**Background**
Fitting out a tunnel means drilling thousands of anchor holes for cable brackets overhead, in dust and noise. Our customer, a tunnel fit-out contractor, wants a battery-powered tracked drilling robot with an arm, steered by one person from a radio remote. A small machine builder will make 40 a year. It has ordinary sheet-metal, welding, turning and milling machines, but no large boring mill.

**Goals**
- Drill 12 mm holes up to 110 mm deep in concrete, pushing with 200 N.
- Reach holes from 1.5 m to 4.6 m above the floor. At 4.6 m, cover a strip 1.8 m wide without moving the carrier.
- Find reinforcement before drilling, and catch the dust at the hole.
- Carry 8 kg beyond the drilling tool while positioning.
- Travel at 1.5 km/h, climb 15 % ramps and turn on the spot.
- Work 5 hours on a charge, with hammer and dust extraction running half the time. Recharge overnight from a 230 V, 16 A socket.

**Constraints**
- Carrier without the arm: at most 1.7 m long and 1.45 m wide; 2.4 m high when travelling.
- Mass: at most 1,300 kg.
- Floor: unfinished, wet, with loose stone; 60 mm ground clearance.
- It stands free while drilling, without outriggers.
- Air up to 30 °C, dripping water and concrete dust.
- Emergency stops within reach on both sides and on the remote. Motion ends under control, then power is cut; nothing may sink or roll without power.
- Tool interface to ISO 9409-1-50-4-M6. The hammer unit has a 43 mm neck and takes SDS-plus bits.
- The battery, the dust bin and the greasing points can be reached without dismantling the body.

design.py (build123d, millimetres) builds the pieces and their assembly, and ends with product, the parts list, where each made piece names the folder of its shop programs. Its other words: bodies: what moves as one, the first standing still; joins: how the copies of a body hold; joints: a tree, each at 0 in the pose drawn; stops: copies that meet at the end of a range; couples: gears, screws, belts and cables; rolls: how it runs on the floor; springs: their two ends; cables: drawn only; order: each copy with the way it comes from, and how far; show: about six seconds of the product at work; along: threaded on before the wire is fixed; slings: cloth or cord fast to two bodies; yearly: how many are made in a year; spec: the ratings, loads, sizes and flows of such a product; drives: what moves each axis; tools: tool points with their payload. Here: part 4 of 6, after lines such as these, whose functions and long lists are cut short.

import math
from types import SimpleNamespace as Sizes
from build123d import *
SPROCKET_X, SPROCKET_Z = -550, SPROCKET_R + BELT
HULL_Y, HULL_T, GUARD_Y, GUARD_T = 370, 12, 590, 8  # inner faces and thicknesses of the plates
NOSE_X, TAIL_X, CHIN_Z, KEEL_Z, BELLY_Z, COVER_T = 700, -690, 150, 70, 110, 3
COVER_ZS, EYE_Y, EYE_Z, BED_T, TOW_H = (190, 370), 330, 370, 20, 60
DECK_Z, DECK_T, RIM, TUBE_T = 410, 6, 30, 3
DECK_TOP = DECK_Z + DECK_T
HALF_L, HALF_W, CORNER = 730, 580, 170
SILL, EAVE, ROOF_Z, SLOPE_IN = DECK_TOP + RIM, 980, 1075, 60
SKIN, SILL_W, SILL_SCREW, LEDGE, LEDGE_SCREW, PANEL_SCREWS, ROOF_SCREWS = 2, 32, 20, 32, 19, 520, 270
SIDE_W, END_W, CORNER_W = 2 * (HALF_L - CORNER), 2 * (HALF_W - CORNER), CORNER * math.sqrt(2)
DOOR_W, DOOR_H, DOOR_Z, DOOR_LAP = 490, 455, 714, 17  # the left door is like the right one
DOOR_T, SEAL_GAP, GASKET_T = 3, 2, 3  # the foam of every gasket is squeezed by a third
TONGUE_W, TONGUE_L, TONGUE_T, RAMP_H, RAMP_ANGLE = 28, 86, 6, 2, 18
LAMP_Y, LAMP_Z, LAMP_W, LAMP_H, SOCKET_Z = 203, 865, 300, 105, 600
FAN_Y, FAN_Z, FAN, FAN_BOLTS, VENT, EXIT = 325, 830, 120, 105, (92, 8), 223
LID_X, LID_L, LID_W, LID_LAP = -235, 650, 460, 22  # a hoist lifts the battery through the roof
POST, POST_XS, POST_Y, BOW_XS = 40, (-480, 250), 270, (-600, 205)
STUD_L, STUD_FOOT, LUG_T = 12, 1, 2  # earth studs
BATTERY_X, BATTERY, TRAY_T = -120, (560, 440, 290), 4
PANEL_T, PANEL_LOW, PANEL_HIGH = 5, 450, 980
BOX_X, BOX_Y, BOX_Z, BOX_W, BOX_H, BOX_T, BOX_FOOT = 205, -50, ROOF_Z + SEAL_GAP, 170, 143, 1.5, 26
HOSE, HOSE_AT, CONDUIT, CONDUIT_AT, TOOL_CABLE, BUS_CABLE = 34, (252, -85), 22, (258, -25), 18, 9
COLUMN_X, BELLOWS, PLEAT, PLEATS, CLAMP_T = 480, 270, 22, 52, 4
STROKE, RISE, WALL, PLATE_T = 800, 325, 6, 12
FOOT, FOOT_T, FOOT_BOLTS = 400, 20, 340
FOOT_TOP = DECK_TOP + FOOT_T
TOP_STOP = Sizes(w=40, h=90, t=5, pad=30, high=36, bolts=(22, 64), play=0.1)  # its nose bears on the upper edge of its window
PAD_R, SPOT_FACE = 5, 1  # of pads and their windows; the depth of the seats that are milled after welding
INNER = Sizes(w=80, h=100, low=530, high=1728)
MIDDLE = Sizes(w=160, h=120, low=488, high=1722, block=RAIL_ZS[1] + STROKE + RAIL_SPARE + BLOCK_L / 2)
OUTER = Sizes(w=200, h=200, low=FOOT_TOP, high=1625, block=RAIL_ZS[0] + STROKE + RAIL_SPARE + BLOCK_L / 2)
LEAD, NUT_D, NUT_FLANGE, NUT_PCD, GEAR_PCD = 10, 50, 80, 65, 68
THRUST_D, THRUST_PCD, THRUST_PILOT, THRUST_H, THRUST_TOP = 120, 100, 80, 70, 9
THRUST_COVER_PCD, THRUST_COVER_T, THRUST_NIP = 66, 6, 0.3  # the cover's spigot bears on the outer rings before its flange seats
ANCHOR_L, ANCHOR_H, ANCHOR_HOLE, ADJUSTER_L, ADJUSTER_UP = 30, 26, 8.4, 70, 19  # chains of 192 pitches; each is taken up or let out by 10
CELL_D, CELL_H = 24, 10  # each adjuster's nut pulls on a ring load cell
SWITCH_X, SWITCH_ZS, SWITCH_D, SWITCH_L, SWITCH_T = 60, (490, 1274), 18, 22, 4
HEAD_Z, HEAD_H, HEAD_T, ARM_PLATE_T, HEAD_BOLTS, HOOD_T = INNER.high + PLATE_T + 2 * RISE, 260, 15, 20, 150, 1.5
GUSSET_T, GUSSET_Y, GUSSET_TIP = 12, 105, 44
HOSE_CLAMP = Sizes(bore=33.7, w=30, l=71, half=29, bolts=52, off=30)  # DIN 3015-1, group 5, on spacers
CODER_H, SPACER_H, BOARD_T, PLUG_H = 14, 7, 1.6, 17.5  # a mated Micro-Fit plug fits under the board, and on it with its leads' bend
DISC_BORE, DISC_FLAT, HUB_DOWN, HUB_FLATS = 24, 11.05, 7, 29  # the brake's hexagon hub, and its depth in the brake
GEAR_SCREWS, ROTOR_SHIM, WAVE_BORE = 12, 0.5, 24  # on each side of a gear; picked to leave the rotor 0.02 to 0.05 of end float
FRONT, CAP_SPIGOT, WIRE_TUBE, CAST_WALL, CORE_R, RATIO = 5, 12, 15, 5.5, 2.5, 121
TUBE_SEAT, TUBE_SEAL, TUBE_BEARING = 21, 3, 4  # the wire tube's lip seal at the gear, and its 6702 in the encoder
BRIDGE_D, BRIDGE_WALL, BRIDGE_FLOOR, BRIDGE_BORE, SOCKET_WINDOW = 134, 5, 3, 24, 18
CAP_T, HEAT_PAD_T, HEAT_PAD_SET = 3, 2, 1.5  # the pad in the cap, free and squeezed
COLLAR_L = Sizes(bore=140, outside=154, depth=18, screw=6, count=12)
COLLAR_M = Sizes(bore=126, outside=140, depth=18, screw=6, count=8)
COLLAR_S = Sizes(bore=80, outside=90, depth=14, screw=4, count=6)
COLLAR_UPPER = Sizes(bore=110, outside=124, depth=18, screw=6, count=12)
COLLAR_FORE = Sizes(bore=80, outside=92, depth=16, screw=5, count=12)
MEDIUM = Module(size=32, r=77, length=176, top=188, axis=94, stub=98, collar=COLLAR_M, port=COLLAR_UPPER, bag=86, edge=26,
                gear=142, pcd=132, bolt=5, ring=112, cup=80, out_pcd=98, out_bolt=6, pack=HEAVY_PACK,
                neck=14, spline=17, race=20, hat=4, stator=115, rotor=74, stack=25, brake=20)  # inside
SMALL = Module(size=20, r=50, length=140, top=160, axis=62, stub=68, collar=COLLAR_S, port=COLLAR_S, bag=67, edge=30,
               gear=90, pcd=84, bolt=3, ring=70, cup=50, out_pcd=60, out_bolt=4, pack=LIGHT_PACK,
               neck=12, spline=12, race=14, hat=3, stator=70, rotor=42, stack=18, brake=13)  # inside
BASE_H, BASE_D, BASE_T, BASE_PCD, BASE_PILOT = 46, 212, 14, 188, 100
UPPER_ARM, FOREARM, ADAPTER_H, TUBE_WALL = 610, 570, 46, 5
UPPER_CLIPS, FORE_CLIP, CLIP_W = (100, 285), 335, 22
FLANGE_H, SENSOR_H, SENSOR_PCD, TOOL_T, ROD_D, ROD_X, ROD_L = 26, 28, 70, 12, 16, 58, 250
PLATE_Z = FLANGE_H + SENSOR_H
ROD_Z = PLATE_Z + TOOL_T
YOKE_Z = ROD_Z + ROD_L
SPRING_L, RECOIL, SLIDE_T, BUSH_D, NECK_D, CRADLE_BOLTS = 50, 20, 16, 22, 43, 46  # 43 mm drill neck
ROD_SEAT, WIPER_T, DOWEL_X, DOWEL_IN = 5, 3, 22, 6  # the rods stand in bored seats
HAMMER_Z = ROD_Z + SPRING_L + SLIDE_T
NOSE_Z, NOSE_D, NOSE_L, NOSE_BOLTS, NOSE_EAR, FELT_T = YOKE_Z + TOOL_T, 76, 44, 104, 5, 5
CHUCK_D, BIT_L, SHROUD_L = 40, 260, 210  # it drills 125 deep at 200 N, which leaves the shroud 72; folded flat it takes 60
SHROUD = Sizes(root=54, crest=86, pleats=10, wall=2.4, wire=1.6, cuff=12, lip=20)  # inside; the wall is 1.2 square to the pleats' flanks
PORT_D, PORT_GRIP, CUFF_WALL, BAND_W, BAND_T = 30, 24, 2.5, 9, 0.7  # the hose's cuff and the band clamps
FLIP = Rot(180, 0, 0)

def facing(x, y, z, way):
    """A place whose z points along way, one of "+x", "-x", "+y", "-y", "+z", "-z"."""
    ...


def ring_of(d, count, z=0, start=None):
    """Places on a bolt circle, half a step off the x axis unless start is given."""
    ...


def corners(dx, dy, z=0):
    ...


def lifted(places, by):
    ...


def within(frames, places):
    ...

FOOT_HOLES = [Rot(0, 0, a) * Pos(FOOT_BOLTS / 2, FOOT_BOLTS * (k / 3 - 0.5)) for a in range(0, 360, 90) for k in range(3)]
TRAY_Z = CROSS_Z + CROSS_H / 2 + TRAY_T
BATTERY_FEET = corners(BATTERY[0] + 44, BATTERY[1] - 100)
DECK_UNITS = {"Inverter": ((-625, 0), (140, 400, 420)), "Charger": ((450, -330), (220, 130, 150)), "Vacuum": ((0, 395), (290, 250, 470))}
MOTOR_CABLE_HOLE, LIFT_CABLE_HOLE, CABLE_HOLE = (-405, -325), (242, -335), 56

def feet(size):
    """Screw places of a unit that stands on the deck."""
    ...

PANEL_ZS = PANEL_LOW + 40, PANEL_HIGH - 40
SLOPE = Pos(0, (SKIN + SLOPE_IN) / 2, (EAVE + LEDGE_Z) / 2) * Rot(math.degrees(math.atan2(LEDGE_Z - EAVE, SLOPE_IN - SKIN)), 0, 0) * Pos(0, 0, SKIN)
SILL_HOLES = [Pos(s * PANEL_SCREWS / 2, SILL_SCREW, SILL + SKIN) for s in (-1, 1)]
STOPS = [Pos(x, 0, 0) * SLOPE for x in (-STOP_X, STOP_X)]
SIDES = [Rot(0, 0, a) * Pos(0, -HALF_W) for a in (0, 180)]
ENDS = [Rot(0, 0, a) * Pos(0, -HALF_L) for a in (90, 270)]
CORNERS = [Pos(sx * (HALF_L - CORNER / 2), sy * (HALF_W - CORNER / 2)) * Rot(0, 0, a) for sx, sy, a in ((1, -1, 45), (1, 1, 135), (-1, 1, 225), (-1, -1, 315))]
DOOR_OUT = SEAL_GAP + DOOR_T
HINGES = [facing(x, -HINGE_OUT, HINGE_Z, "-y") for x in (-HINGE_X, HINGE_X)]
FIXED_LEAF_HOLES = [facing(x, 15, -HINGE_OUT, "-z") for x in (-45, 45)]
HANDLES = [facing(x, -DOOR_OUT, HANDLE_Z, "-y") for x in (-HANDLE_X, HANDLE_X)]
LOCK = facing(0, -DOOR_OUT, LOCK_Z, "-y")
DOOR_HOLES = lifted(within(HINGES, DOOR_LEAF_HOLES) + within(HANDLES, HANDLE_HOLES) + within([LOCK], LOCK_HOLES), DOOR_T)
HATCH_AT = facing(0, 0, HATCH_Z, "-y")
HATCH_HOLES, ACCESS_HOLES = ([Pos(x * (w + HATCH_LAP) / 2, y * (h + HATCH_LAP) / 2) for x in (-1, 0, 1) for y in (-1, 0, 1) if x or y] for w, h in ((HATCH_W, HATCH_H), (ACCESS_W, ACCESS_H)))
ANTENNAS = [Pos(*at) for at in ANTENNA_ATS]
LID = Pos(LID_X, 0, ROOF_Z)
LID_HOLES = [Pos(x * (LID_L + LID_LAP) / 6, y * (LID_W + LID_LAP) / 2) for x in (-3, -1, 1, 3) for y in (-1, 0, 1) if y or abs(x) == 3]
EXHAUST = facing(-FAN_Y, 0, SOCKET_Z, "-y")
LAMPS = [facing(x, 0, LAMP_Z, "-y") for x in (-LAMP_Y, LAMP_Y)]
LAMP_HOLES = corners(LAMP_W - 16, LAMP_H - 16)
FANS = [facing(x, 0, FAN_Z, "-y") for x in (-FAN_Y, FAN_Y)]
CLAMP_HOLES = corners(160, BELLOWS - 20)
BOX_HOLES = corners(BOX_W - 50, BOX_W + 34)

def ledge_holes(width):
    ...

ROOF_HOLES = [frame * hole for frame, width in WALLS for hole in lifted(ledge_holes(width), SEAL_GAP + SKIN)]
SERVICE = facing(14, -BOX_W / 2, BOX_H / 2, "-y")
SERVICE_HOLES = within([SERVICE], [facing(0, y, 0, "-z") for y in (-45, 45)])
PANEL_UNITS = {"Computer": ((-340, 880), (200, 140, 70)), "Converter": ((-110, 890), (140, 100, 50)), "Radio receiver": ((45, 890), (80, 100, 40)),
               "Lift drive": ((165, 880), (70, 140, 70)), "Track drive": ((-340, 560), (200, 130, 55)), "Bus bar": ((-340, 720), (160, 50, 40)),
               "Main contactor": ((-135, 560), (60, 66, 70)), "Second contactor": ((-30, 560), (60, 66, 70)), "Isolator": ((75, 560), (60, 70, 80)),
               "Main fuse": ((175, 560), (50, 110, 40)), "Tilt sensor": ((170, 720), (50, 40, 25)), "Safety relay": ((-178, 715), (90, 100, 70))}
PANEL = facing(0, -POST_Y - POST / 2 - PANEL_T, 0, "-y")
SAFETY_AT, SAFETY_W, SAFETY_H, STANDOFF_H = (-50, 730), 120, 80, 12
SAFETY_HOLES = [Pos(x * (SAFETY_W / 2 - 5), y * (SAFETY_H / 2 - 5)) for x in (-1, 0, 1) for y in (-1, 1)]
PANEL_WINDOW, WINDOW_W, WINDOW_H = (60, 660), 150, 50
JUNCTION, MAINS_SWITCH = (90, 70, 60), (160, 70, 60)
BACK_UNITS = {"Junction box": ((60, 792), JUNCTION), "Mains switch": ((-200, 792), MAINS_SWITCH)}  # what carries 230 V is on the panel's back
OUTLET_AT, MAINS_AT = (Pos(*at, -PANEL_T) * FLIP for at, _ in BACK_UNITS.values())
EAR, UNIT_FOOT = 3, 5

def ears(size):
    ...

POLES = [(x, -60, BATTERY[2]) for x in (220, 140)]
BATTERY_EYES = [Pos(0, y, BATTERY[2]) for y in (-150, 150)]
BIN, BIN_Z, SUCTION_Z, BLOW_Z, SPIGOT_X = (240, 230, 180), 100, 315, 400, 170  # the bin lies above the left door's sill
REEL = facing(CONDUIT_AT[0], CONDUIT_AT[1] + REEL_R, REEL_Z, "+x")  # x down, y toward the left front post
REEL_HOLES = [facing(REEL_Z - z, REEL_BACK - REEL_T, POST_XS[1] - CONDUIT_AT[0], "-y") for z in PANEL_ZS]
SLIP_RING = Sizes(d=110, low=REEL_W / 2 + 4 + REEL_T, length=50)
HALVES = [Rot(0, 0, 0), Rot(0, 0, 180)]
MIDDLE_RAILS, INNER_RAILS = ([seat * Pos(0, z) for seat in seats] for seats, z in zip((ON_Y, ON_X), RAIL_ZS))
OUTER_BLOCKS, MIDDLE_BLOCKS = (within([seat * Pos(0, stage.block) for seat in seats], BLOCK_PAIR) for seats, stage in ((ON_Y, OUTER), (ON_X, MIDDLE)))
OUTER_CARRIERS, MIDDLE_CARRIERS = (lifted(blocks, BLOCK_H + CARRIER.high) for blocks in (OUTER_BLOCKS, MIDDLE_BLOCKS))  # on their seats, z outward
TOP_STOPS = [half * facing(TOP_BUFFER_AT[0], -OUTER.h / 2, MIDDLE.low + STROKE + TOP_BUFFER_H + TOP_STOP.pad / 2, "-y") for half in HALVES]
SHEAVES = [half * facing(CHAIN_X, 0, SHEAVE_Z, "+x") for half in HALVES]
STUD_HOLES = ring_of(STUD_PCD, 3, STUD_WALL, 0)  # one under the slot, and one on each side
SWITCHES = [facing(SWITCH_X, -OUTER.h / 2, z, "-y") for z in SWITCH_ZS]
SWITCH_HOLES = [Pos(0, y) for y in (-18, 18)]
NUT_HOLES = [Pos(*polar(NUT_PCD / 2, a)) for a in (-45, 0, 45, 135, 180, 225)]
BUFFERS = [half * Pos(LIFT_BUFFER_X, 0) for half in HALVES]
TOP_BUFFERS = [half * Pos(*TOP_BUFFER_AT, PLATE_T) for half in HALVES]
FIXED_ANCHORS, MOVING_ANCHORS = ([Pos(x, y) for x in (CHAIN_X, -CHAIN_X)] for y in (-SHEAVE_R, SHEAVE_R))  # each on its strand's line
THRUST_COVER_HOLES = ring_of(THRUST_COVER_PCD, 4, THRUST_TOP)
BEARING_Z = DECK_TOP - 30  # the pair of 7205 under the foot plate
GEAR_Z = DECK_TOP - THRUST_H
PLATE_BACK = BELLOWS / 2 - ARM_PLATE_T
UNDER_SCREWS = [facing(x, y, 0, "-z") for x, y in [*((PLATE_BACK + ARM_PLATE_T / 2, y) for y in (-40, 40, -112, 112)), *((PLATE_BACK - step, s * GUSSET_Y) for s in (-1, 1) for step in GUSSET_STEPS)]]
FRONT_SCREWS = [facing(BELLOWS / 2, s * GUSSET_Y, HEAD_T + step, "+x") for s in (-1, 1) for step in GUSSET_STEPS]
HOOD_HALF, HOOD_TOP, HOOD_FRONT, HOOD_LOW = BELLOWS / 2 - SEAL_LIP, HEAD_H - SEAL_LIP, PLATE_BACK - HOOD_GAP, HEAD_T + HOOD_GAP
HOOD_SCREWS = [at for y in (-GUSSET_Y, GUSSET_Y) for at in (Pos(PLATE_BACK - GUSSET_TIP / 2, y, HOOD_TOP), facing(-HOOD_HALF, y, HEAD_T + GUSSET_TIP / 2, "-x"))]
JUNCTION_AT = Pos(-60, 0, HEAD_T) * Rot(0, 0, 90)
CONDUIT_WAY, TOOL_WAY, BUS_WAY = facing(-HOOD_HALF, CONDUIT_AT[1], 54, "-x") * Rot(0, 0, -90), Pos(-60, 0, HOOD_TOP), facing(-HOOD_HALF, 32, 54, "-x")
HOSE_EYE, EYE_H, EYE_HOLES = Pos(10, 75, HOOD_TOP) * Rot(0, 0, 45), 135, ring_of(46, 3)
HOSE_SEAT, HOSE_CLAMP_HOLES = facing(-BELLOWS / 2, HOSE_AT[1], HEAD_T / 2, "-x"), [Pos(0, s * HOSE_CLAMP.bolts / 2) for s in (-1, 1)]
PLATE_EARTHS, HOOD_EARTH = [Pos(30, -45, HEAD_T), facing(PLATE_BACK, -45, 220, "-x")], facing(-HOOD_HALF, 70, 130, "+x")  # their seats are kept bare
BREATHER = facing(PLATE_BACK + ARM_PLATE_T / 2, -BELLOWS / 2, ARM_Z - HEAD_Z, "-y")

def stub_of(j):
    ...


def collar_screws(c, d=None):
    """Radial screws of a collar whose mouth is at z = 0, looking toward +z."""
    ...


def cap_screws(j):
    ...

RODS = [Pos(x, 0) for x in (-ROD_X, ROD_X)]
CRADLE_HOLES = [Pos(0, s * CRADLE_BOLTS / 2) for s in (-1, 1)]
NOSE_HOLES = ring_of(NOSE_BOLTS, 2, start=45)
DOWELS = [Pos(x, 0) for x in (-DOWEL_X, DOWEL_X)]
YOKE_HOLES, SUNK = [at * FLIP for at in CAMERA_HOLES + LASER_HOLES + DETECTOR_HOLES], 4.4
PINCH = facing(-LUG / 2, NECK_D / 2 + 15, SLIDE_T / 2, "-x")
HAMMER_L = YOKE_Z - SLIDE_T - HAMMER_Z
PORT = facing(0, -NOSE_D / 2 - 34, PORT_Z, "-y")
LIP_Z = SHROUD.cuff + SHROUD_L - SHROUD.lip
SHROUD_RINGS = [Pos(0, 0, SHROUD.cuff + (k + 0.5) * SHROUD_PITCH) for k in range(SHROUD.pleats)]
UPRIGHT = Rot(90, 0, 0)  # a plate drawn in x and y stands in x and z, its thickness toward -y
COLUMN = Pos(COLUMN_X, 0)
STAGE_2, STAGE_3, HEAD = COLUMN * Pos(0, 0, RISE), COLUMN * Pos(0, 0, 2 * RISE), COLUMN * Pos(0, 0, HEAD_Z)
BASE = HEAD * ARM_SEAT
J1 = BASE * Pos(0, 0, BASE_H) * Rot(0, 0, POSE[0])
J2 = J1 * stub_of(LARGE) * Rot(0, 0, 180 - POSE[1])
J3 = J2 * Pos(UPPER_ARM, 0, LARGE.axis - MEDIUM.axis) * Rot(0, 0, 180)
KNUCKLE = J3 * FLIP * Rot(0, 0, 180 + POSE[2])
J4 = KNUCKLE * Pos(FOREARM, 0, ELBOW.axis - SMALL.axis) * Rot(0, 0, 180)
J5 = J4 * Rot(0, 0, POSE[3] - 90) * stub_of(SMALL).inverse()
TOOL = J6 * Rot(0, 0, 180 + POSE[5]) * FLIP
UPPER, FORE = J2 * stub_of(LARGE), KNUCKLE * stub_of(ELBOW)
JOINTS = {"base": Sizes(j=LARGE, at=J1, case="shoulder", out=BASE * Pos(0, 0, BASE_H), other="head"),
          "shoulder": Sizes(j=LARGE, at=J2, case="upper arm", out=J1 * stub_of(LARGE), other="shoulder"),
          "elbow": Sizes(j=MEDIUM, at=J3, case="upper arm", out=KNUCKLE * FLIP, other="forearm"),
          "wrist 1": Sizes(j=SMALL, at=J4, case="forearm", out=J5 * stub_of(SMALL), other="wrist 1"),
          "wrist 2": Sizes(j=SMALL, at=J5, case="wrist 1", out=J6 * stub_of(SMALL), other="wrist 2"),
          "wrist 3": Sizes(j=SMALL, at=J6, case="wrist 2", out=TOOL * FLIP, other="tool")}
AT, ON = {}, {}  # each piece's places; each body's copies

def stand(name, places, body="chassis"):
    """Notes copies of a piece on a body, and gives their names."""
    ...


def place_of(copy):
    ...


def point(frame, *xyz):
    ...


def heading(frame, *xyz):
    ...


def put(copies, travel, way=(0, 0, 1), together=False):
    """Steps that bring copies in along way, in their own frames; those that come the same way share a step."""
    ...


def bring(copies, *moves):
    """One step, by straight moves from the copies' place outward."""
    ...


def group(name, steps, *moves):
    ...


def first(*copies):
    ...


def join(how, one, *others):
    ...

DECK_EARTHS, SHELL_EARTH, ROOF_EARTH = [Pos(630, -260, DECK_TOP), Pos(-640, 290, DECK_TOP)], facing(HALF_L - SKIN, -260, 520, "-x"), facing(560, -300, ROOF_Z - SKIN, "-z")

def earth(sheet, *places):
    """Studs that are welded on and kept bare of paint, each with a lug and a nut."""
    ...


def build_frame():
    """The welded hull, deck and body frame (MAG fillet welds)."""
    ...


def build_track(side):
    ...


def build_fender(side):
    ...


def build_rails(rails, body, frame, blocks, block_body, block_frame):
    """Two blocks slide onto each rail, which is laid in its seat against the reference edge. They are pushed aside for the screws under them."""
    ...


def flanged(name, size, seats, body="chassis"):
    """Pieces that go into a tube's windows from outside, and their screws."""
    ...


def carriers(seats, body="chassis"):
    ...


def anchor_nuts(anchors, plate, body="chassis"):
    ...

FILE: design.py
def build_column():
    inner, = stand("Inner stage", [STAGE_3], "head")
    plate, = stand("Anchor plate", [STAGE_3 * Pos(0, 0, INNER.low - PLATE_T)], "head")
    flange, = stand("Top flange", [STAGE_3 * Pos(0, 0, INNER.high)], "head")
    join("weld", inner, plate, flange)
    anchors = within([STAGE_3 * Pos(0, 0, INNER.low)], MOVING_ANCHORS)
    third = [*first(inner), *put([plate], 20, (0, 0, -1)), *put([flange], 20), *put(stand("Chain anchor", anchors, "head"), 40), *anchor_nuts(anchors, PLATE_T, "head")]
    third += build_rails(INNER_RAILS, "head", STAGE_3, MIDDLE_BLOCKS, "middle stage", STAGE_2)

    middle, = stand("Middle stage", [STAGE_2], "middle stage")
    seat = STAGE_2 * Pos(0, 0, MIDDLE.low - PLATE_T)
    plate, = stand("Nut plate", [seat], "middle stage")
    join("weld", middle, plate)
    second = [*first(middle), *put([plate], 20, (0, 0, -1)), *put(stand("Top buffer", within([seat], TOP_BUFFERS), "middle stage"), 20)]
    second += group("inner stage", third, (0, 0, 920))
    second += carriers(within([STAGE_2], MIDDLE_CARRIERS), "middle stage")
    for k, at in enumerate(within([STAGE_2], SHEAVES)):
        body = f"sheave {k + 1}"
        sheave, = stand("Sheave", [at], body)
        rings = stand("Sheave bearing outer", lifted([at], -4), body) + stand("Sheave bearing inner", lifted([at], -4), "middle stage")
        stud, = stand("Sheave stud", [at], "middle stage")
        join("press", sheave, rings[0])
        join("press", stud, rings[1])
        pressed = [*first(sheave), *put(rings, 20, (0, 0, -1)), *put([stud], 30)]  # on the bench, the stud with an anvil under the inner ring
        second += group(body, pressed, (0, 0, 120), heading(at, 0, 0, 60))
        second += put(stand("Stud screw", within([at], lifted(STUD_HOLES, 4)), "middle stage"), 15)
    nut = seat * Pos(0, 0, SPOT_FACE)
    second += bring(stand("Ball screw", [COLUMN], "ball screw") + stand("Ball nut", [nut], "middle stage"), (0, 0, -600))
    second += put(stand("Ball nut screw", [nut * at * Pos(0, 0, -14) * FLIP for at in NUT_HOLES], "middle stage"), 30)
    second += build_rails(MIDDLE_RAILS, "middle stage", STAGE_2, OUTER_BLOCKS, "chassis", COLUMN)

    foot, = stand("Foot plate", [COLUMN * Pos(0, 0, DECK_TOP)])
    outer, = stand("Outer stage", [COLUMN])
    join("weld", outer, foot)
    anchors, deep = within([COLUMN * Pos(0, 0, FOOT_TOP)], FIXED_ANCHORS), OUTER.high - OUTER.low + 40
    steps = [*first(foot), *put([outer], 20), *put(stand("Lift buffer", within([COLUMN * Pos(0, 0, FOOT_TOP)], BUFFERS)), deep)]
    for k, at in enumerate(anchors):  # the self-locking nut on top only keeps a slack adjuster from dropping
        steps += group(f"adjuster {k + 1}", first(*stand("Chain adjuster", lifted([at], ADJUSTER_UP))) + put(stand("Keeper nut", [at]), ADJUSTER_L, (0, 0, -1)), (0, 0, deep))
    steps += put(stand("Chain sensor", lifted(anchors, -FOOT_T - CELL_H)), 40, (0, 0, -1)) + anchor_nuts(anchors, FOOT_T + CELL_H)
    steps += put(stand("Limit switch", within([COLUMN], SWITCHES)), 30) + put(stand("Switch screw", within([COLUMN], lifted(within(SWITCHES, SWITCH_HOLES), SWITCH_T))), 15)
    steps += group("middle stage", second, (0, 0, 1400))
    steps += carriers(within([COLUMN], OUTER_CARRIERS)) + flanged("Top stop", TOP_STOP, within([COLUMN], TOP_STOPS))
    under = COLUMN * Pos(0, 0, DECK_TOP)
    housing, = stand("Thrust housing", [under])
    seats = [under * Pos(0, 0, z) for z in (-30, -15)]
    outers, inners = stand("Thrust bearing outer", seats), stand("Thrust bearing inner", seats, "ball screw")
    join("press", "Ball screw-1", *inners)
    cover = put(stand("Thrust cover", [under]), 20) + put(stand("Thrust cover screw", within([under], lifted(THRUST_COVER_HOLES, THRUST_NIP + THRUST_COVER_T))), 20)
    steps += group("thrust bearing", [*first(housing), *put([outers[0], inners[0]], 50), *put([outers[1], inners[1]], 35), *cover], (0, 0, -150))
    steps += put(stand("Thrust screw", [under * at * FLIP for at in ring_of(THRUST_PCD, 4, SPOT_FACE - 12, 0)]), 30)
    steps += put(stand("Lock nut", [COLUMN * Pos(0, 0, BEARING_Z) * FLIP], "ball screw"), 100)
    steps += put(stand("Key", [COLUMN * Pos(9.5, 0, GEAR_Z - 24)], "ball screw"), 12, (1, 0, 0))
    steps = group("column", steps, (0, 0, 800))
    steps += put(stand("Foot bolt", within([COLUMN], lifted(FOOT_HOLES, FOOT_TOP))), 60)
    gear = COLUMN * Pos(0, 0, GEAR_Z)
    steps += bring(stand("Lift motor", [gear]) + stand("Lift motor shaft", [gear], "ball screw"), (0, 0, -52), (320, 0, 0))
    return steps + put(stand("Lift motor screw", [gear * at * FLIP for at in ring_of(GEAR_PCD, 4, -10)]), 260)


def build_electrics():
    steps = bring(stand("Reel bracket", [REEL]) + stand("Reel drum", [REEL], "cable reel"), (0, -30, 0), (-400, 0, 0), (0, 0, 700)) + put(stand("Reel screw", within([REEL], REEL_HOLES)), 25)
    at = Pos(BATTERY_X, 0, TRAY_Z)
    battery = first(*stand("Battery", [at])) + put(stand("Battery eye", within([at], BATTERY_EYES)), 30)
    steps += group("battery", battery, (0, 0, 135), (LID_X - BATTERY_X, 0, 0), (0, 0, 700))
    bolts = stand("Battery bolt", within([at], lifted(BATTERY_FEET, 5)))
    steps += put(bolts[:2], 850) + bring(bolts[2:], (0, 0, 340), (-100, 0, 0), (0, 0, 520))
    for (name, (middle, size)), way in zip(DECK_UNITS.items(), ((-400, 0, 0), (0, 0, 700), (0, 400, 0))):
        at = Pos(*middle, DECK_TOP)
        unit = stand(name, [at]) + (stand("Dust bin", [at]) if name == "Vacuum" else [])
        steps += bring(unit, (0, 0, 40), way) + put(stand("Foot screw", within([at], lifted(feet(size), UNIT_FOOT))), 15)
    panel, = stand("Control panel", [PANEL])
    posts = stand("Standoff", within([PANEL * Pos(*SAFETY_AT, -PANEL_T)], SAFETY_HOLES))
    join("press", panel, *posts)
    strip = stand("Edge strip", [PANEL * Pos(*PANEL_WINDOW)])
    join("snap", panel, *strip)
    units = [*first(panel), *put(posts, 20, (0, 0, -1)), *put(strip, 15)]
    board = PANEL * Pos(*SAFETY_AT, STANDOFF_H - PANEL_T)
    units += put(stand("Safety board", [board]), 20) + put(stand("Board screw", within([board], lifted(SAFETY_HOLES, BOARD_T))), 15)
    units += put([copy for name, (at, _) in PANEL_UNITS.items() for copy in stand(name, [PANEL * Pos(*at)])], 20)
    units += put(stand("Ear screw", [PANEL * Pos(*at, EAR) * ear for at, size in PANEL_UNITS.values() for ear in ears(size)]), 15)
    for (name, (_, size)), back in zip(BACK_UNITS.items(), (OUTLET_AT, MAINS_AT)):
        units += put(stand(name, [PANEL * back]), 20) + put(stand("Ear screw", within([PANEL * back], lifted(ears(size), EAR))), 15)
    return steps + group("control panel", units, (0, -90, 0), (0, 0, 700)) + put(stand("Panel screw", [PANEL * Pos(x, z) for x in POST_XS for z in PANEL_ZS]), 20)


def panel_device(name, places, nut, sheet=SKIN, body="chassis"):
    return put(stand(name, places, body), 60) + put(stand(nut, [at * Pos(0, 0, -sheet) * FLIP for at in places], body), 45)


def build_door(side):
    wall, body = SIDES[side], ("right door", "left door")[side]
    door, = stand("Door", [wall], body)
    gasket, = stand("Door gasket", [wall * facing(0, GASKET_T - SEAL_GAP, DOOR_Z, "-y")], body)
    join("glue", door, gasket)
    hinges, handles, lock = within([wall], HINGES), within([wall], HANDLES), wall * LOCK
    steps = [*first(door), *put([gasket], 10, (0, 0, -1)), *put(stand("Handle", handles, body), 20)]
    steps += put(stand("Lock case", [lock], body) + stand("Lock spindle", [lock], body + " lock"), 20)
    steps += put(stand("Hinge leaf", hinges) + stand("Door leaf", hinges, body), 20)
    steps += put(stand("Door screw", within([wall], DOOR_HOLES), body), 15)
    back = lock * Pos(0, 0, -DOOR_OUT - SKIN - TONGUE_T)
    steps = group(body, steps, heading(wall, 0, -30, 0))
    for inside in (stand("Door screw", lifted(within(hinges, FIXED_LEAF_HOLES), SKIN)), stand("Lock tongue", [back], body + " lock"),
                   stand("Tongue washer", [back * FLIP], body + " lock"), stand("Door screw", lifted([back * FLIP], 1), body + " lock")):
        steps += bring(inside, heading(wall, 0, 140, 0), (0, 0, 650))
    return steps


def gasketed(name, foam, seat, holes):
    """A flat cover with its gasket glued under it. Its screws are set with thread sealant."""
    cover, = stand(name, lifted([seat], SEAL_GAP))
    seal, = stand(foam, lifted([seat], SEAL_GAP - GASKET_T))
    join("glue", cover, seal)
    return group(name.lower(), first(cover) + put([seal], 10, (0, 0, -1)), heading(seat, 0, 0, 20)) + put(stand("Lid screw", within([seat], lifted(holes, SEAL_GAP + SKIN))), 20)


def build_body():
    sides, (front,), (rear,), (corner,) = stand("Side panel", SIDES), stand("Front panel", ENDS[:1]), stand("Rear panel", ENDS[1:]), stand("Service corner", CORNERS[1:2])
    round_trip = [sides[0], *stand("Front corner", CORNERS[:1]), front, corner, sides[1], *stand("Rear corner", CORNERS[2:3]), rear, *stand("Rear corner", CORNERS[3:])]
    for one, other in zip(round_trip, round_trip[1:] + round_trip[:1]):
        join("weld", one, other)  # TIG corner seams, ground flush
    steps = first(round_trip[0]) + [step for panel in round_trip[1:] for step in put([panel], 120, (0, -1, 0))]
    for panel, width in zip(round_trip, [SIDE_W, CORNER_W, END_W, CORNER_W] * 2):
        nuts = stand("Sheet nut", [place_of(panel) * at * Pos(0, 0, -SKIN) * FLIP for at in ledge_holes(width)])
        join("press", panel, *nuts)
        steps += put(nuts, 10)
    lamps, fans, hatch, access = within(ENDS[:1], LAMPS), within(ENDS[1:], FANS), ENDS[1] * HATCH_AT, CORNERS[1] * HATCH_AT
    for panel, name, holes in ((front, "Lamp nut", within(lamps, LAMP_HOLES)), (rear, "Sheet nut", within([hatch], HATCH_HOLES)), (corner, "Sheet nut", within([access], ACCESS_HOLES))):
        nuts = stand(name, [hole * FLIP for hole in lifted(holes, -SKIN)])
        join("press", panel, *nuts)
        steps += bring(nuts, heading(access, 0, 0, -200), (0, 0, 650)) if panel == corner else put(nuts, 10)
    steps += earth(front, SHELL_EARTH)
    steps += panel_device("Stop button", within(SIDES, STOPS), "Button nut") + panel_device("Range sensor", within(CORNERS[2:], [SLOPE]), "Button nut")
    steps += panel_device("Charge socket", [ENDS[0] * facing(0, 0, SOCKET_Z, "-y")], "Socket nut")
    steps += panel_device("Reset button", [ENDS[1] * SLOPE], "Button nut") + panel_device("Exhaust port", [ENDS[1] * EXHAUST], "Socket nut")
    steps += put(stand("Lamp", lamps) + stand("Lamp lens", lamps), 60) + put(stand("Lamp bezel", lifted(lamps, 3)), 10) + put(stand("Lamp screw", within(lamps, lifted(LAMP_HOLES, 3 + SKIN))), 15)
    steps += bring(stand("Fan", lifted(fans, -SKIN)), (140, 0, 0), (0, 0, 350)) + put(stand("Fan louvre", fans), 20) + put(stand("Lamp screw", within(fans, corners(FAN_BOLTS, FAN_BOLTS, SKIN))), 15)
    steps = group("shell", steps + build_door(0) + build_door(1), (0, 0, 2350))
    for frame in SIDES + ENDS:
        steps += bring(stand("Sill screw", within([frame], SILL_HOLES)), (0, 0, 20), heading(frame, 0, 80, 0), (0, 0, 650))
    grille, = stand("Exit filter", lifted([hatch], SEAL_GAP + SKIN))
    join("snap", "Rear hatch-1", grille)
    return steps + gasketed("Rear hatch", "Hatch gasket", hatch, HATCH_HOLES) + put([grille], 30) + gasketed("Service hatch", "Service gasket", access, ACCESS_HOLES)


def build_roof():
    at, seat = Pos(BOX_X, BOX_Y, BOX_Z), Pos(BOX_X, BOX_Y, ROOF_Z)
    box, = stand("Deck box", [at])
    ends = stand("Deck box end", [at * Rot(0, 0, a) * facing(BOX_W / 2 - BOX_T, 0, BOX_H / 2, "+x") for a in (0, 180)])
    roof, = stand("Roof", [Pos(0, 0, ROOF_Z)])
    nuts = stand("Sheet nut", [hole * Pos(0, 0, -SKIN) * FLIP for hole in within([seat], BOX_HOLES) + within([LID], LID_HOLES)])
    foams = stand("Roof gasket", [Pos(0, 0, ROOF_Z - SKIN - GASKET_T)]) + stand("Box gasket", [seat])
    join("weld", box, *ends)
    join("press", roof, *nuts)
    join("glue", roof, *foams)
    hood = [*first(box), *put(ends, 10), *put(stand("Service panel", [at * SERVICE]), 20), *bring(stand("Door screw", within([at], lifted(SERVICE_HOLES, BOX_T))), (0, 80, 0), (0, 0, -160))]
    for name, (x, y) in (("Hose gland", HOSE_AT), ("Cable guide", CONDUIT_AT)):
        hood += panel_device(name, [Pos(x, y, BOX_Z + BOX_H)], "Socket nut", BOX_T)
    low = COLUMN * Pos(0, 0, ROOF_Z)
    steps = first(roof) + put(nuts, 10) + earth(roof, ROOF_EARTH) + put(foams[:1], 10, (0, 0, -1)) + put(foams[1:], 10)
    steps += panel_device("Antenna", lifted(ANTENNAS, ROOF_Z), "Button nut")
    steps += put(stand("Bellows", [low]), 20) + put(stand("Bellows clamp", within([low * Pos(0, 0, 1)], HALVES)), 150, (0, 1, 0))
    steps += put(stand("Roof screw", [low * hole * Pos(0, 0, -SKIN) * FLIP for hole in CLAMP_HOLES]), 15)
    steps += group("deck box", hood, (0, 0, 40)) + put(stand("Lid screw", within([at], lifted(BOX_HOLES, BOX_T))), 20)
    return group("roof", steps, (0, 0, 1350)) + put(stand("Lid screw", ROOF_HOLES), 20) + gasketed("Battery lid", "Lid gasket", LID, LID_HOLES)


def build_head():
    plates = first(*stand("Head plate", [HEAD], "head")) + put(stand("Arm plate", [HEAD], "head"), 30)
    plates += bring(stand("Gusset", [HEAD * Pos(PLATE_BACK, s * GUSSET_Y, HEAD_T) * Rot(0, 0, 180) * UPRIGHT for s in (-1, 1)], "head"), (-20, 0, 20))
    plates += put(stand("Head screw", within([HEAD], UNDER_SCREWS + FRONT_SCREWS), "head"), 45)
    steps = group("head frame", plates, (0, 0, 40)) + put(stand("Head bolt", within([HEAD], corners(HEAD_BOLTS, HEAD_BOLTS, HEAD_T)), "head"), 35)
    steps += put(stand("Bellows clamp", within([HEAD * Pos(0, 0, -1 - CLAMP_T)], HALVES), "head"), 150, (0, 1, 0))
    steps += put(stand("Clamp screw", within([HEAD], lifted(CLAMP_HOLES, HEAD_T)), "head"), 25)
    steps += put(stand("Junction box", [HEAD * JUNCTION_AT], "head"), 260) + put(stand("Ear screw", within([HEAD * JUNCTION_AT], lifted(ears(JUNCTION), EAR)), "head"), 15)
    bonds = within([HEAD], PLATE_EARTHS)
    steps += put(stand("Earth lug", bonds, "head"), 15) + put(stand("Earth screw", lifted(bonds, LUG_T), "head"), 20) + put(stand("Breather", [HEAD * BREATHER], "head"), 15)
    hood, = stand("Hood", [HEAD], "head")
    glands = panel_device("Conduit gland", [HEAD * CONDUIT_WAY], "Gland nut", HOOD_T, "head") + panel_device("Cable gland", [HEAD * TOOL_WAY], "Gland nut", HOOD_T, "head")
    glands += panel_device("Bus gland", [HEAD * BUS_WAY], "Gland nut", HOOD_T, "head")
    sides = stand("Hood side", [HEAD * Pos(0, s * (HOOD_HALF - HOOD_T / 2)) for s in (-1, 1)], "head")
    pin, seal = stand("Hood stud", [HEAD * HOOD_EARTH], "head"), stand("Hood seal", [HEAD], "head")
    join("weld", hood, *sides)  # TIG corner seams
    join("press", hood, *pin)
    join("glue", *seal, hood, *sides)  # bedded in sealant
    lid = [*first(hood), *put(pin, 15, (0, 0, -1)), *bring(sides[:1], (0, -20, 0)), *bring(sides[1:], (0, 20, 0)), *glands]
    lid += put(stand("Hose eye", [HEAD * HOSE_EYE], "head"), 10) + put(stand("Door screw", [HEAD * HOSE_EYE * hole * FLIP for hole in lifted(EYE_HOLES, -HOOD_T)], "head"), 15)
    lid += put(stand("Earth lug", lifted([HEAD * HOOD_EARTH], HOOD_T), "head"), 15) + put(stand("Earth nut", lifted([HEAD * HOOD_EARTH], HOOD_T + LUG_T), "head"), 15)
    steps += group("hood", lid + [{"put": seal, "in_place": "wound"}], (0, 0, 260)) + put(stand("Roof screw", within([HEAD], HOOD_SCREWS), "head"), 15)
    seat, middle = HEAD * HOSE_SEAT, HOSE_CLAMP.off + HOSE_CLAMP.half
    steps += put(stand("Clamp spacer", within([seat], HOSE_CLAMP_HOLES), "head"), 20)
    steps += put(stand("Hose clamp", [seat * Pos(0, 0, middle) * FLIP], "head"), 20, (0, 0, -1)) + put(stand("Hose clamp", lifted([seat], middle), "head"), 20)
    return steps + put(stand("Hose clamp screw", within([seat], lifted(HOSE_CLAMP_HOLES, middle + HOSE_CLAMP.half)), "head"), 110)


def build_joint(name):
    """One module on the bench: gear and motor from the front, brake, encoder and board from the back.
    Its screws, like all in the column, arm and drill head, are set with threadlocker, which also seals them."""
    joint = JOINTS[name]
    j, at, out, rotor = joint.j, joint.at, joint.out, name + " rotor"
    own = lambda kind, body, places=None: stand(f"{kind} {j.size}", places or [at], body)
    front, back = (0, 0, -1), (0, 0, 1)
    housing, can, shield, stator = (own(kind, joint.case) for kind in ("Housing", "Motor can", "Shield", "Stator"))
    shaft, magnets, wave = (own(kind, rotor) for kind in ("Rotor shaft", "Rotor", "Wave generator"))
    seats = [at * Pos(0, 0, j.shield_z + 3), at * Pos(0, 0, j.floor_z)]
    outer, inner = stand("Rotor bearing outer", seats, joint.case), stand("Rotor bearing inner", seats, rotor)
    flange, wire_tube = own("Output flange", joint.other, [out]), own("Wire tube", joint.other, [out])
    gear = own("Flexspline", joint.case) + own("Outer race", joint.case) + own("Inner race", joint.other, [out]) + own("Circular spline", joint.other, [out]) + wave
    seal = own("Seal", joint.case, lifted([at], FRONT))  # drawn solid, without its sprung lip
    lip = stand("Tube seal", lifted([at], j.neck + 4), rotor)
    hub, disc = own("Brake hub", rotor, lifted([at], j.coder_z - HUB_DOWN)), own("Brake disc", rotor, lifted([at], j.coder_z - 6.2))
    encoder, board = ("Large encoder", "Power board") if j.heavy else ("Encoder", "Driver board")
    head, top = stand(encoder, lifted([at], j.coder_z), joint.case), j.coder_z + CODER_H
    steady = stand("Tube bearing outer", lifted([at], top - TUBE_BEARING), joint.case) + stand("Tube bearing inner", lifted([out], top - TUBE_BEARING), joint.other)
    rings = stand("Large rotor ring" if j.heavy else "Rotor ring", lifted([at], j.coder_z + 0.7), rotor) + stand("Large output ring" if j.heavy else "Output ring", lifted([out], j.coder_z + 6), joint.other)
    joint.stator, joint.rotor, joint.wave, joint.flex, joint.spline = stator[0], magnets[0], wave[0], gear[0], gear[3]
    join("glue", can[0], stator[0])
    bush, relief, tie = stand("Tube bush", [out], joint.other), stand("Strain relief", lifted([at], j.board_z), joint.case), stand("Cable tie", lifted([at], j.board_z + BOARD_T + 2), joint.case)
    pcb = stand(board, lifted([at], j.board_z), joint.case)
    join("glue", shaft[0], magnets[0], hub[0], rings[0])  # retaining compound: nothing is pressed on through the bearings
    join("press", shaft[0], wave[0], *inner, lip[0])
    join("press", *wire_tube, *bush)
    join("snap", *pcb, *relief)
    join("tie", *tie, *relief)
    join("glue", wire_tube[0], flange[0], rings[1])
    for seat, ring in ((housing, seal[0]), (shield, outer[0]), (can, outer[1]), (head, steady[0]), (wire_tube, steady[1])):
        join("press", seat[0], ring)
    steps = first(*housing)
    steps += group(name + " motor", [*first(*can), *put(stand("Rotor shim", lifted(seats[1:], 7), joint.case), 70, front), *put([outer[1], inner[1]], 60, front), *put(stator, 60, front)], heading(at, 0, 0, -j.brake_z))
    steps += group(rotor, [*first(*shaft), *put(magnets, 90, back), *put(lip, 10, front)], heading(at, 0, 0, -j.length))
    steps += group(name + " shield", [*first(*shield), *put([outer[0], inner[0]], 15, back)], heading(at, 0, 0, -70))
    steps += put(gear, 70, front, together=True) + put(own("Gear screw", joint.case, [at * hole * FLIP for hole in ring_of(j.pcd, GEAR_SCREWS, j.race_z)]), 70) + put(seal, 15, front)
    steps += group(name + " output", [*first(*flange), *put(wire_tube, 30, back), *put(bush, 30, front)], heading(at, 0, 0, -j.length))
    steps += put(own("Output screw", joint.other, [out * hole * FLIP for hole in ring_of(j.out_pcd, GEAR_SCREWS, 0, 0)]), 65)
    steps += put(own("Brake", joint.case, lifted([at], j.brake_z)) + hub + disc, 70) + put(stand("Brake screw", within([at], ring_of(j.pack.pcd, 3, j.brake_z + 6, 0)), joint.case), 70)
    steps += put(head + rings, 60, together=True) + put(steady, 55, together=True)
    if j.heavy:
        bridge, filler = stand("Heat bridge", lifted([at], top), joint.case), stand("Gap filler", lifted([at], top + BRIDGE_FLOOR), joint.case)
        join("glue", *bridge, *filler)
        steps += put(bridge, 50) + [{"put": filler, "in_place": "poured"}] + put(stand("Short spacer", within([at], ring_of(j.pack.pcd, 3, top + BRIDGE_FLOOR)), joint.case), 45)
    else:
        steps += put(stand("Spacer", within([at], ring_of(j.pack.pcd, 3, top)), joint.case), 40)
    steps += put(pcb, 45) + put(stand("Stack screw", within([at], ring_of(j.pack.pcd, 3, j.board_z + BOARD_T)), joint.case), 55)
    return steps + put(relief, 30) + [{"put": tie, "in_place": "tied"}]


def close_joint(name):
    """The cap goes on when the arm stands and is wired."""
    j, at, body = JOINTS[name].j, JOINTS[name].at, JOINTS[name].case
    cap = stand(f"Cap {j.size}", [at], body)
    steps = first(*cap) + put(stand(f"O-ring {j.size}", lifted([at], j.length - CAP_SPIGOT + 2.5), body), 10, (0, 0, -1))
    if j.heavy:
        pad = stand("Heat pad", lifted([at], j.top - CAP_T - HEAT_PAD_T), body)
        join("glue", *cap, *pad)
        steps += put(pad, 30, (0, 0, -1))
    return group(name + " cap", steps, heading(at, 0, 0, 30)) + put(stand("Cap screw", within([at], cap_screws(j)), body), 15)


def collar(c, mouth, body):
    return put(stand(f"Collar screw M{c.screw}", within([mouth], collar_screws(c)), body), 25)


def build_arm():
    """From the base outward. Each module's leads are drawn through before the next is put on: ring lugs and crimped contacts pass the
    wire tubes one by one, and the contacts click into their plugs afterward."""
    module = lambda name, frame: group(name + " module", build_joint(name), heading(frame, 0, 0, 40))
    steps = put(stand("Arm base", [BASE], "head"), 20) + put(stand("Base screw", within([BASE], ring_of(BASE_PCD, 4, BASE_T)), "head"), 40)
    steps += module("base", J1) + collar(COLLAR_L, JOINTS["base"].out, "head")
    steps += module("shoulder", J2) + collar(COLLAR_L, JOINTS["shoulder"].out, "shoulder")
    steps += put(stand("Adapter", [UPPER], "upper arm"), 40) + collar(COLLAR_L, UPPER, "upper arm")
    steps += put(stand("Upper tube", lifted([UPPER], ADAPTER_H), "upper arm"), 40) + collar(COLLAR_UPPER, UPPER * Pos(0, 0, ADAPTER_H), "upper arm")
    steps += module("elbow", UPPER) + collar(COLLAR_UPPER, J3 * stub_of(MEDIUM), "upper arm")
    steps += put(stand("Elbow", [KNUCKLE], "forearm"), 40) + collar(COLLAR_M, KNUCKLE * FLIP, "forearm")
    steps += put(stand("Fore tube", [FORE], "forearm"), 40) + collar(COLLAR_FORE, FORE, "forearm")
    steps += module("wrist 1", FORE) + collar(COLLAR_S, J4 * stub_of(SMALL), "forearm")
    steps += module("wrist 2", J4 * FLIP) + collar(COLLAR_S, JOINTS["wrist 1"].out, "wrist 1")
    steps += module("wrist 3", J5 * FLIP) + collar(COLLAR_S, JOINTS["wrist 2"].out, "wrist 2")
    steps += put(stand("Tool flange", [TOOL], "tool"), 40) + collar(COLLAR_S, TOOL * FLIP, "tool")
    return steps + [step for name in JOINTS for step in close_joint(name)]


CLIPS = [UPPER * Pos(0, 0, z) * Rot(0, 0, 180) for z in UPPER_CLIPS], [FORE * Pos(0, 0, FORE_CLIP) * Rot(0, 0, 148)]


def build_jacket():
    # One seam of each pair is sewn; the other seam and the cuffs close round the arm with hook and loop, so that it comes off
    pairs = [stand(f"Boot {joint.j.size} left", [joint.at], joint.case) + stand(f"Boot {joint.j.size} right", [joint.at], joint.case) for joint in JOINTS.values()]
    pairs.append(stand("Elbow boot left", [KNUCKLE], "forearm") + stand("Elbow boot right", [KNUCKLE], "forearm"))
    sleeves = [stand(name, within([at], HALVES), body) for name, at, body in (("Base cuff", J1, "shoulder"), ("Upper sleeve", UPPER, "upper arm"), ("Fore sleeve", FORE, "forearm"))]
    steps = []
    for one, other in pairs + sleeves:
        join("sew", one, other)
        steps += [{"put": [one], "in_place": "tied"}, {"put": [other], "in_place": "tied"}]
    for boot, sleeve in zip((pairs[0], pairs[1], pairs[-1]), sleeves):
        for halves in zip(boot, sleeve):
            join("sew", *halves)
    for name, places, body, sleeve in zip(("Upper clip", "Fore clip"), CLIPS, ("upper arm", "forearm"), sleeves[1:]):
        for clip in stand(name, places, body):
            join("tie", clip, *sleeve)  # the strap is buckled
            steps.append({"put": [clip], "in_place": "tied"})
    return steps

def build_tool():
    at = lambda z: TOOL * Pos(0, 0, z)
    dowel, = stand("Dowel", [at(FLANGE_H - 8) * Pos(25, 0)], "tool")
    bush, = stand("Cable bush", [at(COLLAR_S.depth + 0.5)], "tool")
    join("press", "Tool flange-1", dowel, bush)
    steps = put([dowel, bush], 20) + put(stand("Force sensor", [at(FLANGE_H)], "tool"), 20) + put(stand("Sensor screw", within([at(FLANGE_H)], ring_of(50, 4, 10)), "tool"), 45)
    plate, pins = stand("Tool plate", [at(PLATE_Z)], "tool"), within([at(PLATE_Z + DOWEL_IN) * FLIP], DOWELS)
    dowels = stand("Dowel", pins[:1], "tool") + stand("Diamond pin", pins[1:], "tool")
    join("press", *plate, *dowels)
    rods = first(*plate) + put(dowels, 20) + put(stand("Guide rod", within([at(ROD_Z)], RODS), "tool"), 20)
    rods += put(stand("Rod screw", [at(PLATE_Z) * rod * FLIP for rod in RODS], "tool"), 30) + put(stand("Recoil buffer", [at(ROD_Z)], "tool"), 20)
    steps += group("guide", rods, heading(TOOL, 0, 0, 20)) + put(stand("Sensor screw", within([at(ROD_Z)], ring_of(SENSOR_PCD, 4, 0, 0)), "tool"), 25)
    steps += put(stand("Recoil spring", within([at(ROD_Z)], RODS), "tool"), ROD_L + 10)
    hammer = at(HAMMER_Z)
    slide = first(*stand("Hammer", [hammer], "hammer"), *stand("Chuck", [hammer], "spindle"))
    for name, z, way in (("Cradle", HAMMER_Z - SLIDE_T, -1), ("Neck clamp", YOKE_Z - SLIDE_T, 1)):
        plate, = stand(name, [at(z)], "hammer")
        bushes, wipers = stand("Bush", within([at(z + WIPER_T)], RODS), "hammer"), stand("Rod wiper", within([at(z + WIPER_T) * FLIP, at(z + SLIDE_T - WIPER_T)], RODS), "hammer")
        join("press", plate, *bushes, *wipers)
        slide += group(name.lower(), [*first(plate), *put(bushes, 25), *put(wipers, 10)], heading(TOOL, 0, 0, 90 * way))
    join("clamp", "Neck clamp-1", "Hammer-1")
    slide += put(stand("Cradle screw", [at(HAMMER_Z - SLIDE_T) * hole * FLIP for hole in CRADLE_HOLES], "hammer") + stand("Pinch screw", [at(YOKE_Z - SLIDE_T) * PINCH], "hammer"), 45)
    steps += group("hammer", slide, heading(TOOL, 0, 0, ROD_L))
    nose, = stand("Suction nose", [at(NOSE_Z)], "tool")
    felt, = stand("Nose felt", [at(NOSE_Z)], "tool")
    root, port = at(NOSE_Z + NOSE_L - SHROUD.cuff), at(NOSE_Z) * PORT
    shroud = stand("Shroud", [root], "tool") + stand("Shroud ring", within([root], SHROUD_RINGS), "tool") + stand("Shroud lip", lifted([root], LIP_Z), "tool")
    cuff = stand("Hose cuff", [port], "tool")
    bands = stand("Shroud clamp", lifted([root], (SHROUD.cuff - BAND_W) / 2), "tool") + stand("Cuff clamp", lifted([port], -10 - BAND_W), "tool")
    join("glue", nose, felt)
    for rubber, band in zip((shroud[0], *cuff), bands):
        join("press", nose, rubber)  # stretched on
        join("clamp", band, rubber)
    yoke = first(*stand("Yoke", [at(YOKE_Z)], "tool")) + put([copy for name in ("Camera", "Laser", "Rebar detector") for copy in stand(name, [at(NOSE_Z)], "tool")], 20)
    yoke += put(stand("Yoke screw", within([at(YOKE_Z)], lifted(YOKE_HOLES, -SUNK)), "tool"), 25)
    steps += group("yoke", yoke, heading(TOOL, 0, 0, 80)) + put(stand("Rod screw", within([at(NOSE_Z)], RODS), "tool"), 30)
    bit = stand("Bit", [at(HAMMER_Z + HAMMER_L + 18)], "spindle")
    join("snap", "Chuck-1", *bit)  # balls lock it and keys drive it; it is free to slide under the blows
    fittings = first(nose) + put([felt], 10, (0, 0, -1))
    for name, rubber, band, seat in (("shroud", shroud, bands[0], root), ("cuff", cuff, bands[1], port)):  # each band is slipped on first, and drawn tight on the nose
        fittings += group(name, first(*rubber) + put([band], 25, (0, 0, -1)), heading(seat, 0, 0, 30))
    steps += put(bit, 60) + group("nose", fittings, heading(TOOL, 0, 0, BIT_L))
    for screw, hole in zip(stand("Thumb screw", within([at(NOSE_Z + NOSE_EAR)], NOSE_HOLES), "tool"), NOSE_HOLES):
        steps += bring([screw], heading(TOOL, 0, 0, 20), heading(TOOL, 3 * hole.position.X, 0, 0))
    return steps


ORDER = build_frame() + build_track(0) + build_track(1) + build_fender(0) + build_fender(1) + build_column() + build_electrics()
for name, x, way in (("Front cover", NOSE_X, 90), ("Rear cover", TAIL_X, -90)):
    cover = Pos(x, 0) * Rot(0, 0, way) * UPRIGHT
    ORDER += put(stand(name, [cover]), 60) + put(stand("Cover screw", [cover * Pos(s * (HULL_Y + HULL_T / 2), z, COVER_T) for s in (-1, 1) for z in COVER_ZS]), 20)
ORDER += put(stand("Tow eye", [facing(NOSE_X + COVER_T, y, EYE_Z, "+x") for y in (-EYE_Y, EYE_Y)]), 40)
ORDER += build_body() + build_roof() + build_head() + build_arm() + build_jacket() + build_tool()


def placed(name, piece):
    return [at * piece for at in AT[name]]


# ---------------------------------------------------------------- cables and hoses
CABLES = []


def lead(d, *way, finish="black rubber", bend=3.4):
    """A cable through points, its corners rounded to bend diameters. A body's name stands before the points that it carries."""
    body, stops = "chassis", []
    for item in way:
        if isinstance(item, str):
            body = item
        else:
            stops.append((body, Vector(item)))
    legs = [b - a for (_, a), (_, b) in zip(stops, stops[1:])]
    room = [leg.length * (0.9 if k in (0, len(legs) - 1) else 0.5) for k, leg in enumerate(legs)]
    marks = [(*stops[0], legs[0])]
    for k, (body, corner) in enumerate(stops[1:-1]):
        u, v = legs[k].normalized(), legs[k + 1].normalized()
        back = min(bend * d * math.tan(math.radians(u.get_angle(v) / 2)), room[k], room[k + 1])
        marks += [(body, corner - u * back, u), (body, corner + v * back, v)]
    marks.append((*stops[-1], legs[-1]))
    marks = marks[:1] + [mark for before, mark in zip(marks, marks[1:]) if (mark[1] - before[1]).length > 0.1]
    CABLES.append({"d": d, "finish": finish, "through": [[body, [round(c, 2) for c in at], [round(c, 4) for c in way.normalized()]] for body, at, way in marks]})


def terminal(name, dx, dy, level):
    """From a terminal on the face of a unit on the control panel, out to a level in front of it."""
    (x, z), depth = (SAFETY_AT, STANDOFF_H - PANEL_T + BOARD_T) if name == "Safety board" else (PANEL_UNITS[name][0], PANEL_UNITS[name][1][2])
    return [point(PANEL, x + dx, z + dy, depth), point(PANEL, x + dx, z + dy, level)]


def jumper(d, level, one, other, finish="black rubber"):
    lead(d, *terminal(*one, level), *terminal(*other, level)[::-1], finish=finish)


def on_unit(name, x, y, z):
    return point(Pos(*DECK_UNITS[name][0], DECK_TOP), x, y, z)


def wire_supply():
    plus, minus = (point(Pos(BATTERY_X, 0, TRAY_Z + 12), *pole) for pole in POLES)
    for pole, unit, level, finish in ((plus, ("Main fuse", 0, -40), 130, "red rubber"), (minus, ("Bus bar", 65, -10), 150, "black rubber")):
        lead(12, pole, (*pole[:2], PANEL_WINDOW[1]), point(PANEL, pole[0], PANEL_WINDOW[1], level), *terminal(*unit, level)[::-1], finish=finish)
    for one, other in ((("Main fuse", 0, 35), ("Isolator", 0, 20)), (("Isolator", 0, -20), ("Second contactor", 0, -18)), (("Second contactor", 0, 18), ("Main contactor", 0, 18)), (("Main contactor", 0, -18), ("Bus bar", 65, 10))):
        jumper(12, 128, one, other, "red rubber")
    for k, finish in enumerate(("red rubber", "black rubber")):
        row = 10 - 20 * k
        jumper(10, 100 + 14 * k, ("Bus bar", -10 + 30 * k, row), ("Track drive", -10 + 30 * k, -20), finish)
        start, end = terminal("Bus bar", -65, row, 100), on_unit("Inverter", 0, -200, PANEL_UNITS["Bus bar"][0][1] + row - DECK_TOP)
        lead(12, *start, (end[0], *start[1][1:]), end, finish=finish)
    jumper(8, 112, ("Bus bar", 42, 10), ("Lift drive", 0, -50))
    jumper(4, 100, ("Isolator", 20, 0), ("Main fuse", -16, -8), "red rubber")
    jumper(4, 100, ("Main fuse", -16, 14), ("Converter", 50, -30), "red rubber")
    jumper(4, 84, ("Bus bar", -30, -10), ("Converter", 25, -30))
    for z, unit, level, finish in ((100, ("Main fuse", 14, 8), 147, "red rubber"), (125, ("Bus bar", 2, -10), 168, "black rubber")):
        lead(8, on_unit("Charger", -110, -40, z), on_unit("Charger", -180, -40, z), on_unit("Charger", -180, -level + 37, z), *terminal(*unit, level)[::-1], finish=finish)
    inlet = ENDS[0] * facing(0, 0, SOCKET_Z, "-y")
    lead(9, point(inlet, 0, 0, -40), point(inlet, 0, 0, -85), (HALF_L - 85, DECK_UNITS["Charger"][0][1], SOCKET_Z + 40), on_unit("Charger", 60, 0, 224), on_unit("Charger", 60, 0, 150))
    outlet, switch, x, lane = PANEL * OUTLET_AT, PANEL * MAINS_AT, DECK_UNITS["Inverter"][0][0], -BATTERY[1] / 2 - 16  # all leads keep out of the battery's way up
    side = lambda box, size, s, out: point(box, s * (size[0] / 2 + out), 0, 40)
    lead(9, on_unit("Inverter", 0, -150, 420), on_unit("Inverter", 0, -150, 480), (x + 70, lane, DECK_TOP + 480), (POST_XS[0] + 70, lane, DECK_TOP + 440), side(switch, MAINS_SWITCH, -1, 60), side(switch, MAINS_SWITCH, -1, 0))
    lead(9, side(switch, MAINS_SWITCH, 1, 0), side(outlet, JUNCTION, -1, 0))
    rise, over = point(switch, -40, -MAINS_SWITCH[1] / 2, 52), on_unit("Vacuum", 0, 0, 534)
    lead(9, rise, (*rise[:2], over[2]), (BOW_XS[0], lane, over[2]), (BOW_XS[0], *over[1:]), over, on_unit("Vacuum", 0, 0, 470))
    ring = lambda out: point(REEL, 0, -SLIP_RING.d / 2 - out, SLIP_RING.low + SLIP_RING.length / 2)
    lead(CONDUIT, side(outlet, JUNCTION, 1, 0), side(outlet, JUNCTION, 1, 60), ring(200), ring(0))
    port = ENDS[1] * EXHAUST
    lead(HOSE, on_unit("Vacuum", -SPIGOT_X, 0, BLOW_Z), on_unit("Vacuum", -SPIGOT_X - 130, 0, BLOW_Z), point(port, 0, 0, -170), point(port, 0, 0, -40))
    for d, dx, unit, level in ((12, -12, ("Bus bar", 42, -10), 100), (6, 12, ("Computer", 80, -50), 140)):
        lead(d, *terminal(*unit, level), point(PANEL, PANEL_WINDOW[0] + dx, PANEL_WINDOW[1], level), point(PANEL, PANEL_WINDOW[0] + dx, PANEL_WINDOW[1], -48), point(outlet, dx, JUNCTION[1] / 2, 43))


def wire_earth():
    """The inlet's earth pin, the inverter, the shell and the roof are each bonded to the deck; the head's plates and hood to its junction box."""
    lug = lambda at, *way, foot=STUD_FOOT: [point(at, *(Vector(way).normalized() * 6 + Vector(0, 0, foot + LUG_T / 2))), point(at, *(Vector(way) + Vector(0, 0, 22)))]
    inlet, (front, rear) = ENDS[0] * facing(0, 0, SOCKET_Z, "-y"), DECK_EARTHS
    (floor, upright), box = within([HEAD], PLATE_EARTHS), lambda x: [point(HEAD * JUNCTION_AT, x, -15, JUNCTION[2] + up) for up in (0, 40)]
    for way in ([point(inlet, -12, 0, -40), point(inlet, -12, 0, -65), (HALF_L - 65, -215, SOCKET_Z - 60), *lug(front, 0, 30, 0)[::-1]],
                [on_unit("Inverter", -35, 200, 80), on_unit("Inverter", -35, 245, 80), *lug(rear, 0, -35, 0)[::-1]],
                [*lug(front, 30, 0, 0), *lug(SHELL_EARTH, -30, 0, 0)[::-1]],
                [*lug(SHELL_EARTH, 40, 0, 0), (HALF_L - 90, -290, LAMP_Z - 120), *lug(ROOF_EARTH, 40, 0, 0)[::-1]],
                ["head", *box(-30), point(floor, -35, 0, JUNCTION[2] + 40), *lug(floor, -35, 0, 0, foot=0)[::-1]],
                ["head", *lug(floor, 35, 0, 0, foot=0), *lug(upright, -35, 0, 0, foot=0)[::-1]],
                ["head", *box(30), point(HEAD * HOOD_EARTH, -35, 0, 70), *lug(HEAD * HOOD_EARTH, 0, -35, 0, foot=HOOD_T)[::-1]]):
        lead(4, *way, finish="#9bbb1e rubber")


def wire_drives():
    (x, y), low = MOTOR_CABLE_HOLE, PANEL_UNITS["Track drive"][0][1] - PANEL_UNITS["Track drive"][1][1] / 2
    for side in (-1, 1):
        z, end = 348 + 14 * side, side * (HULL_Y - 222)
        lead(14, (x + 10 * side, y, low), (x + 10 * side, y, z), (SPROCKET_X, y, z), (SPROCKET_X, end, z), (SPROCKET_X, end, SPROCKET_Z + 48))
    (x, y), ((middle, z), size), motor = LIFT_CABLE_HOLE, PANEL_UNITS["Lift drive"], GEAR_Z - 88
    lead(10, (middle + size[0] / 2, y, z - 40), (x, y, z - 40), (x, y, motor), (x + 90, -235, motor), (COLUMN_X - 40, -235, motor))
    for k, anchor in enumerate(FIXED_ANCHORS):  # the chains' load cells, down through the bed
        lane, level = y + 24 * k - 12, DECK_Z - BED_T - 20 - 10 * k
        out = [point(COLUMN * anchor, 0, -CELL_D / 2 - run, DECK_TOP - CELL_H / 2) for run in (0, 25)]
        lead(4, *out, (*out[1][:2], level), (x + 60, lane, level), (x, lane, level), (x, lane, z - 15), (middle + size[0] / 2, lane, z - 15), finish="grey rubber")
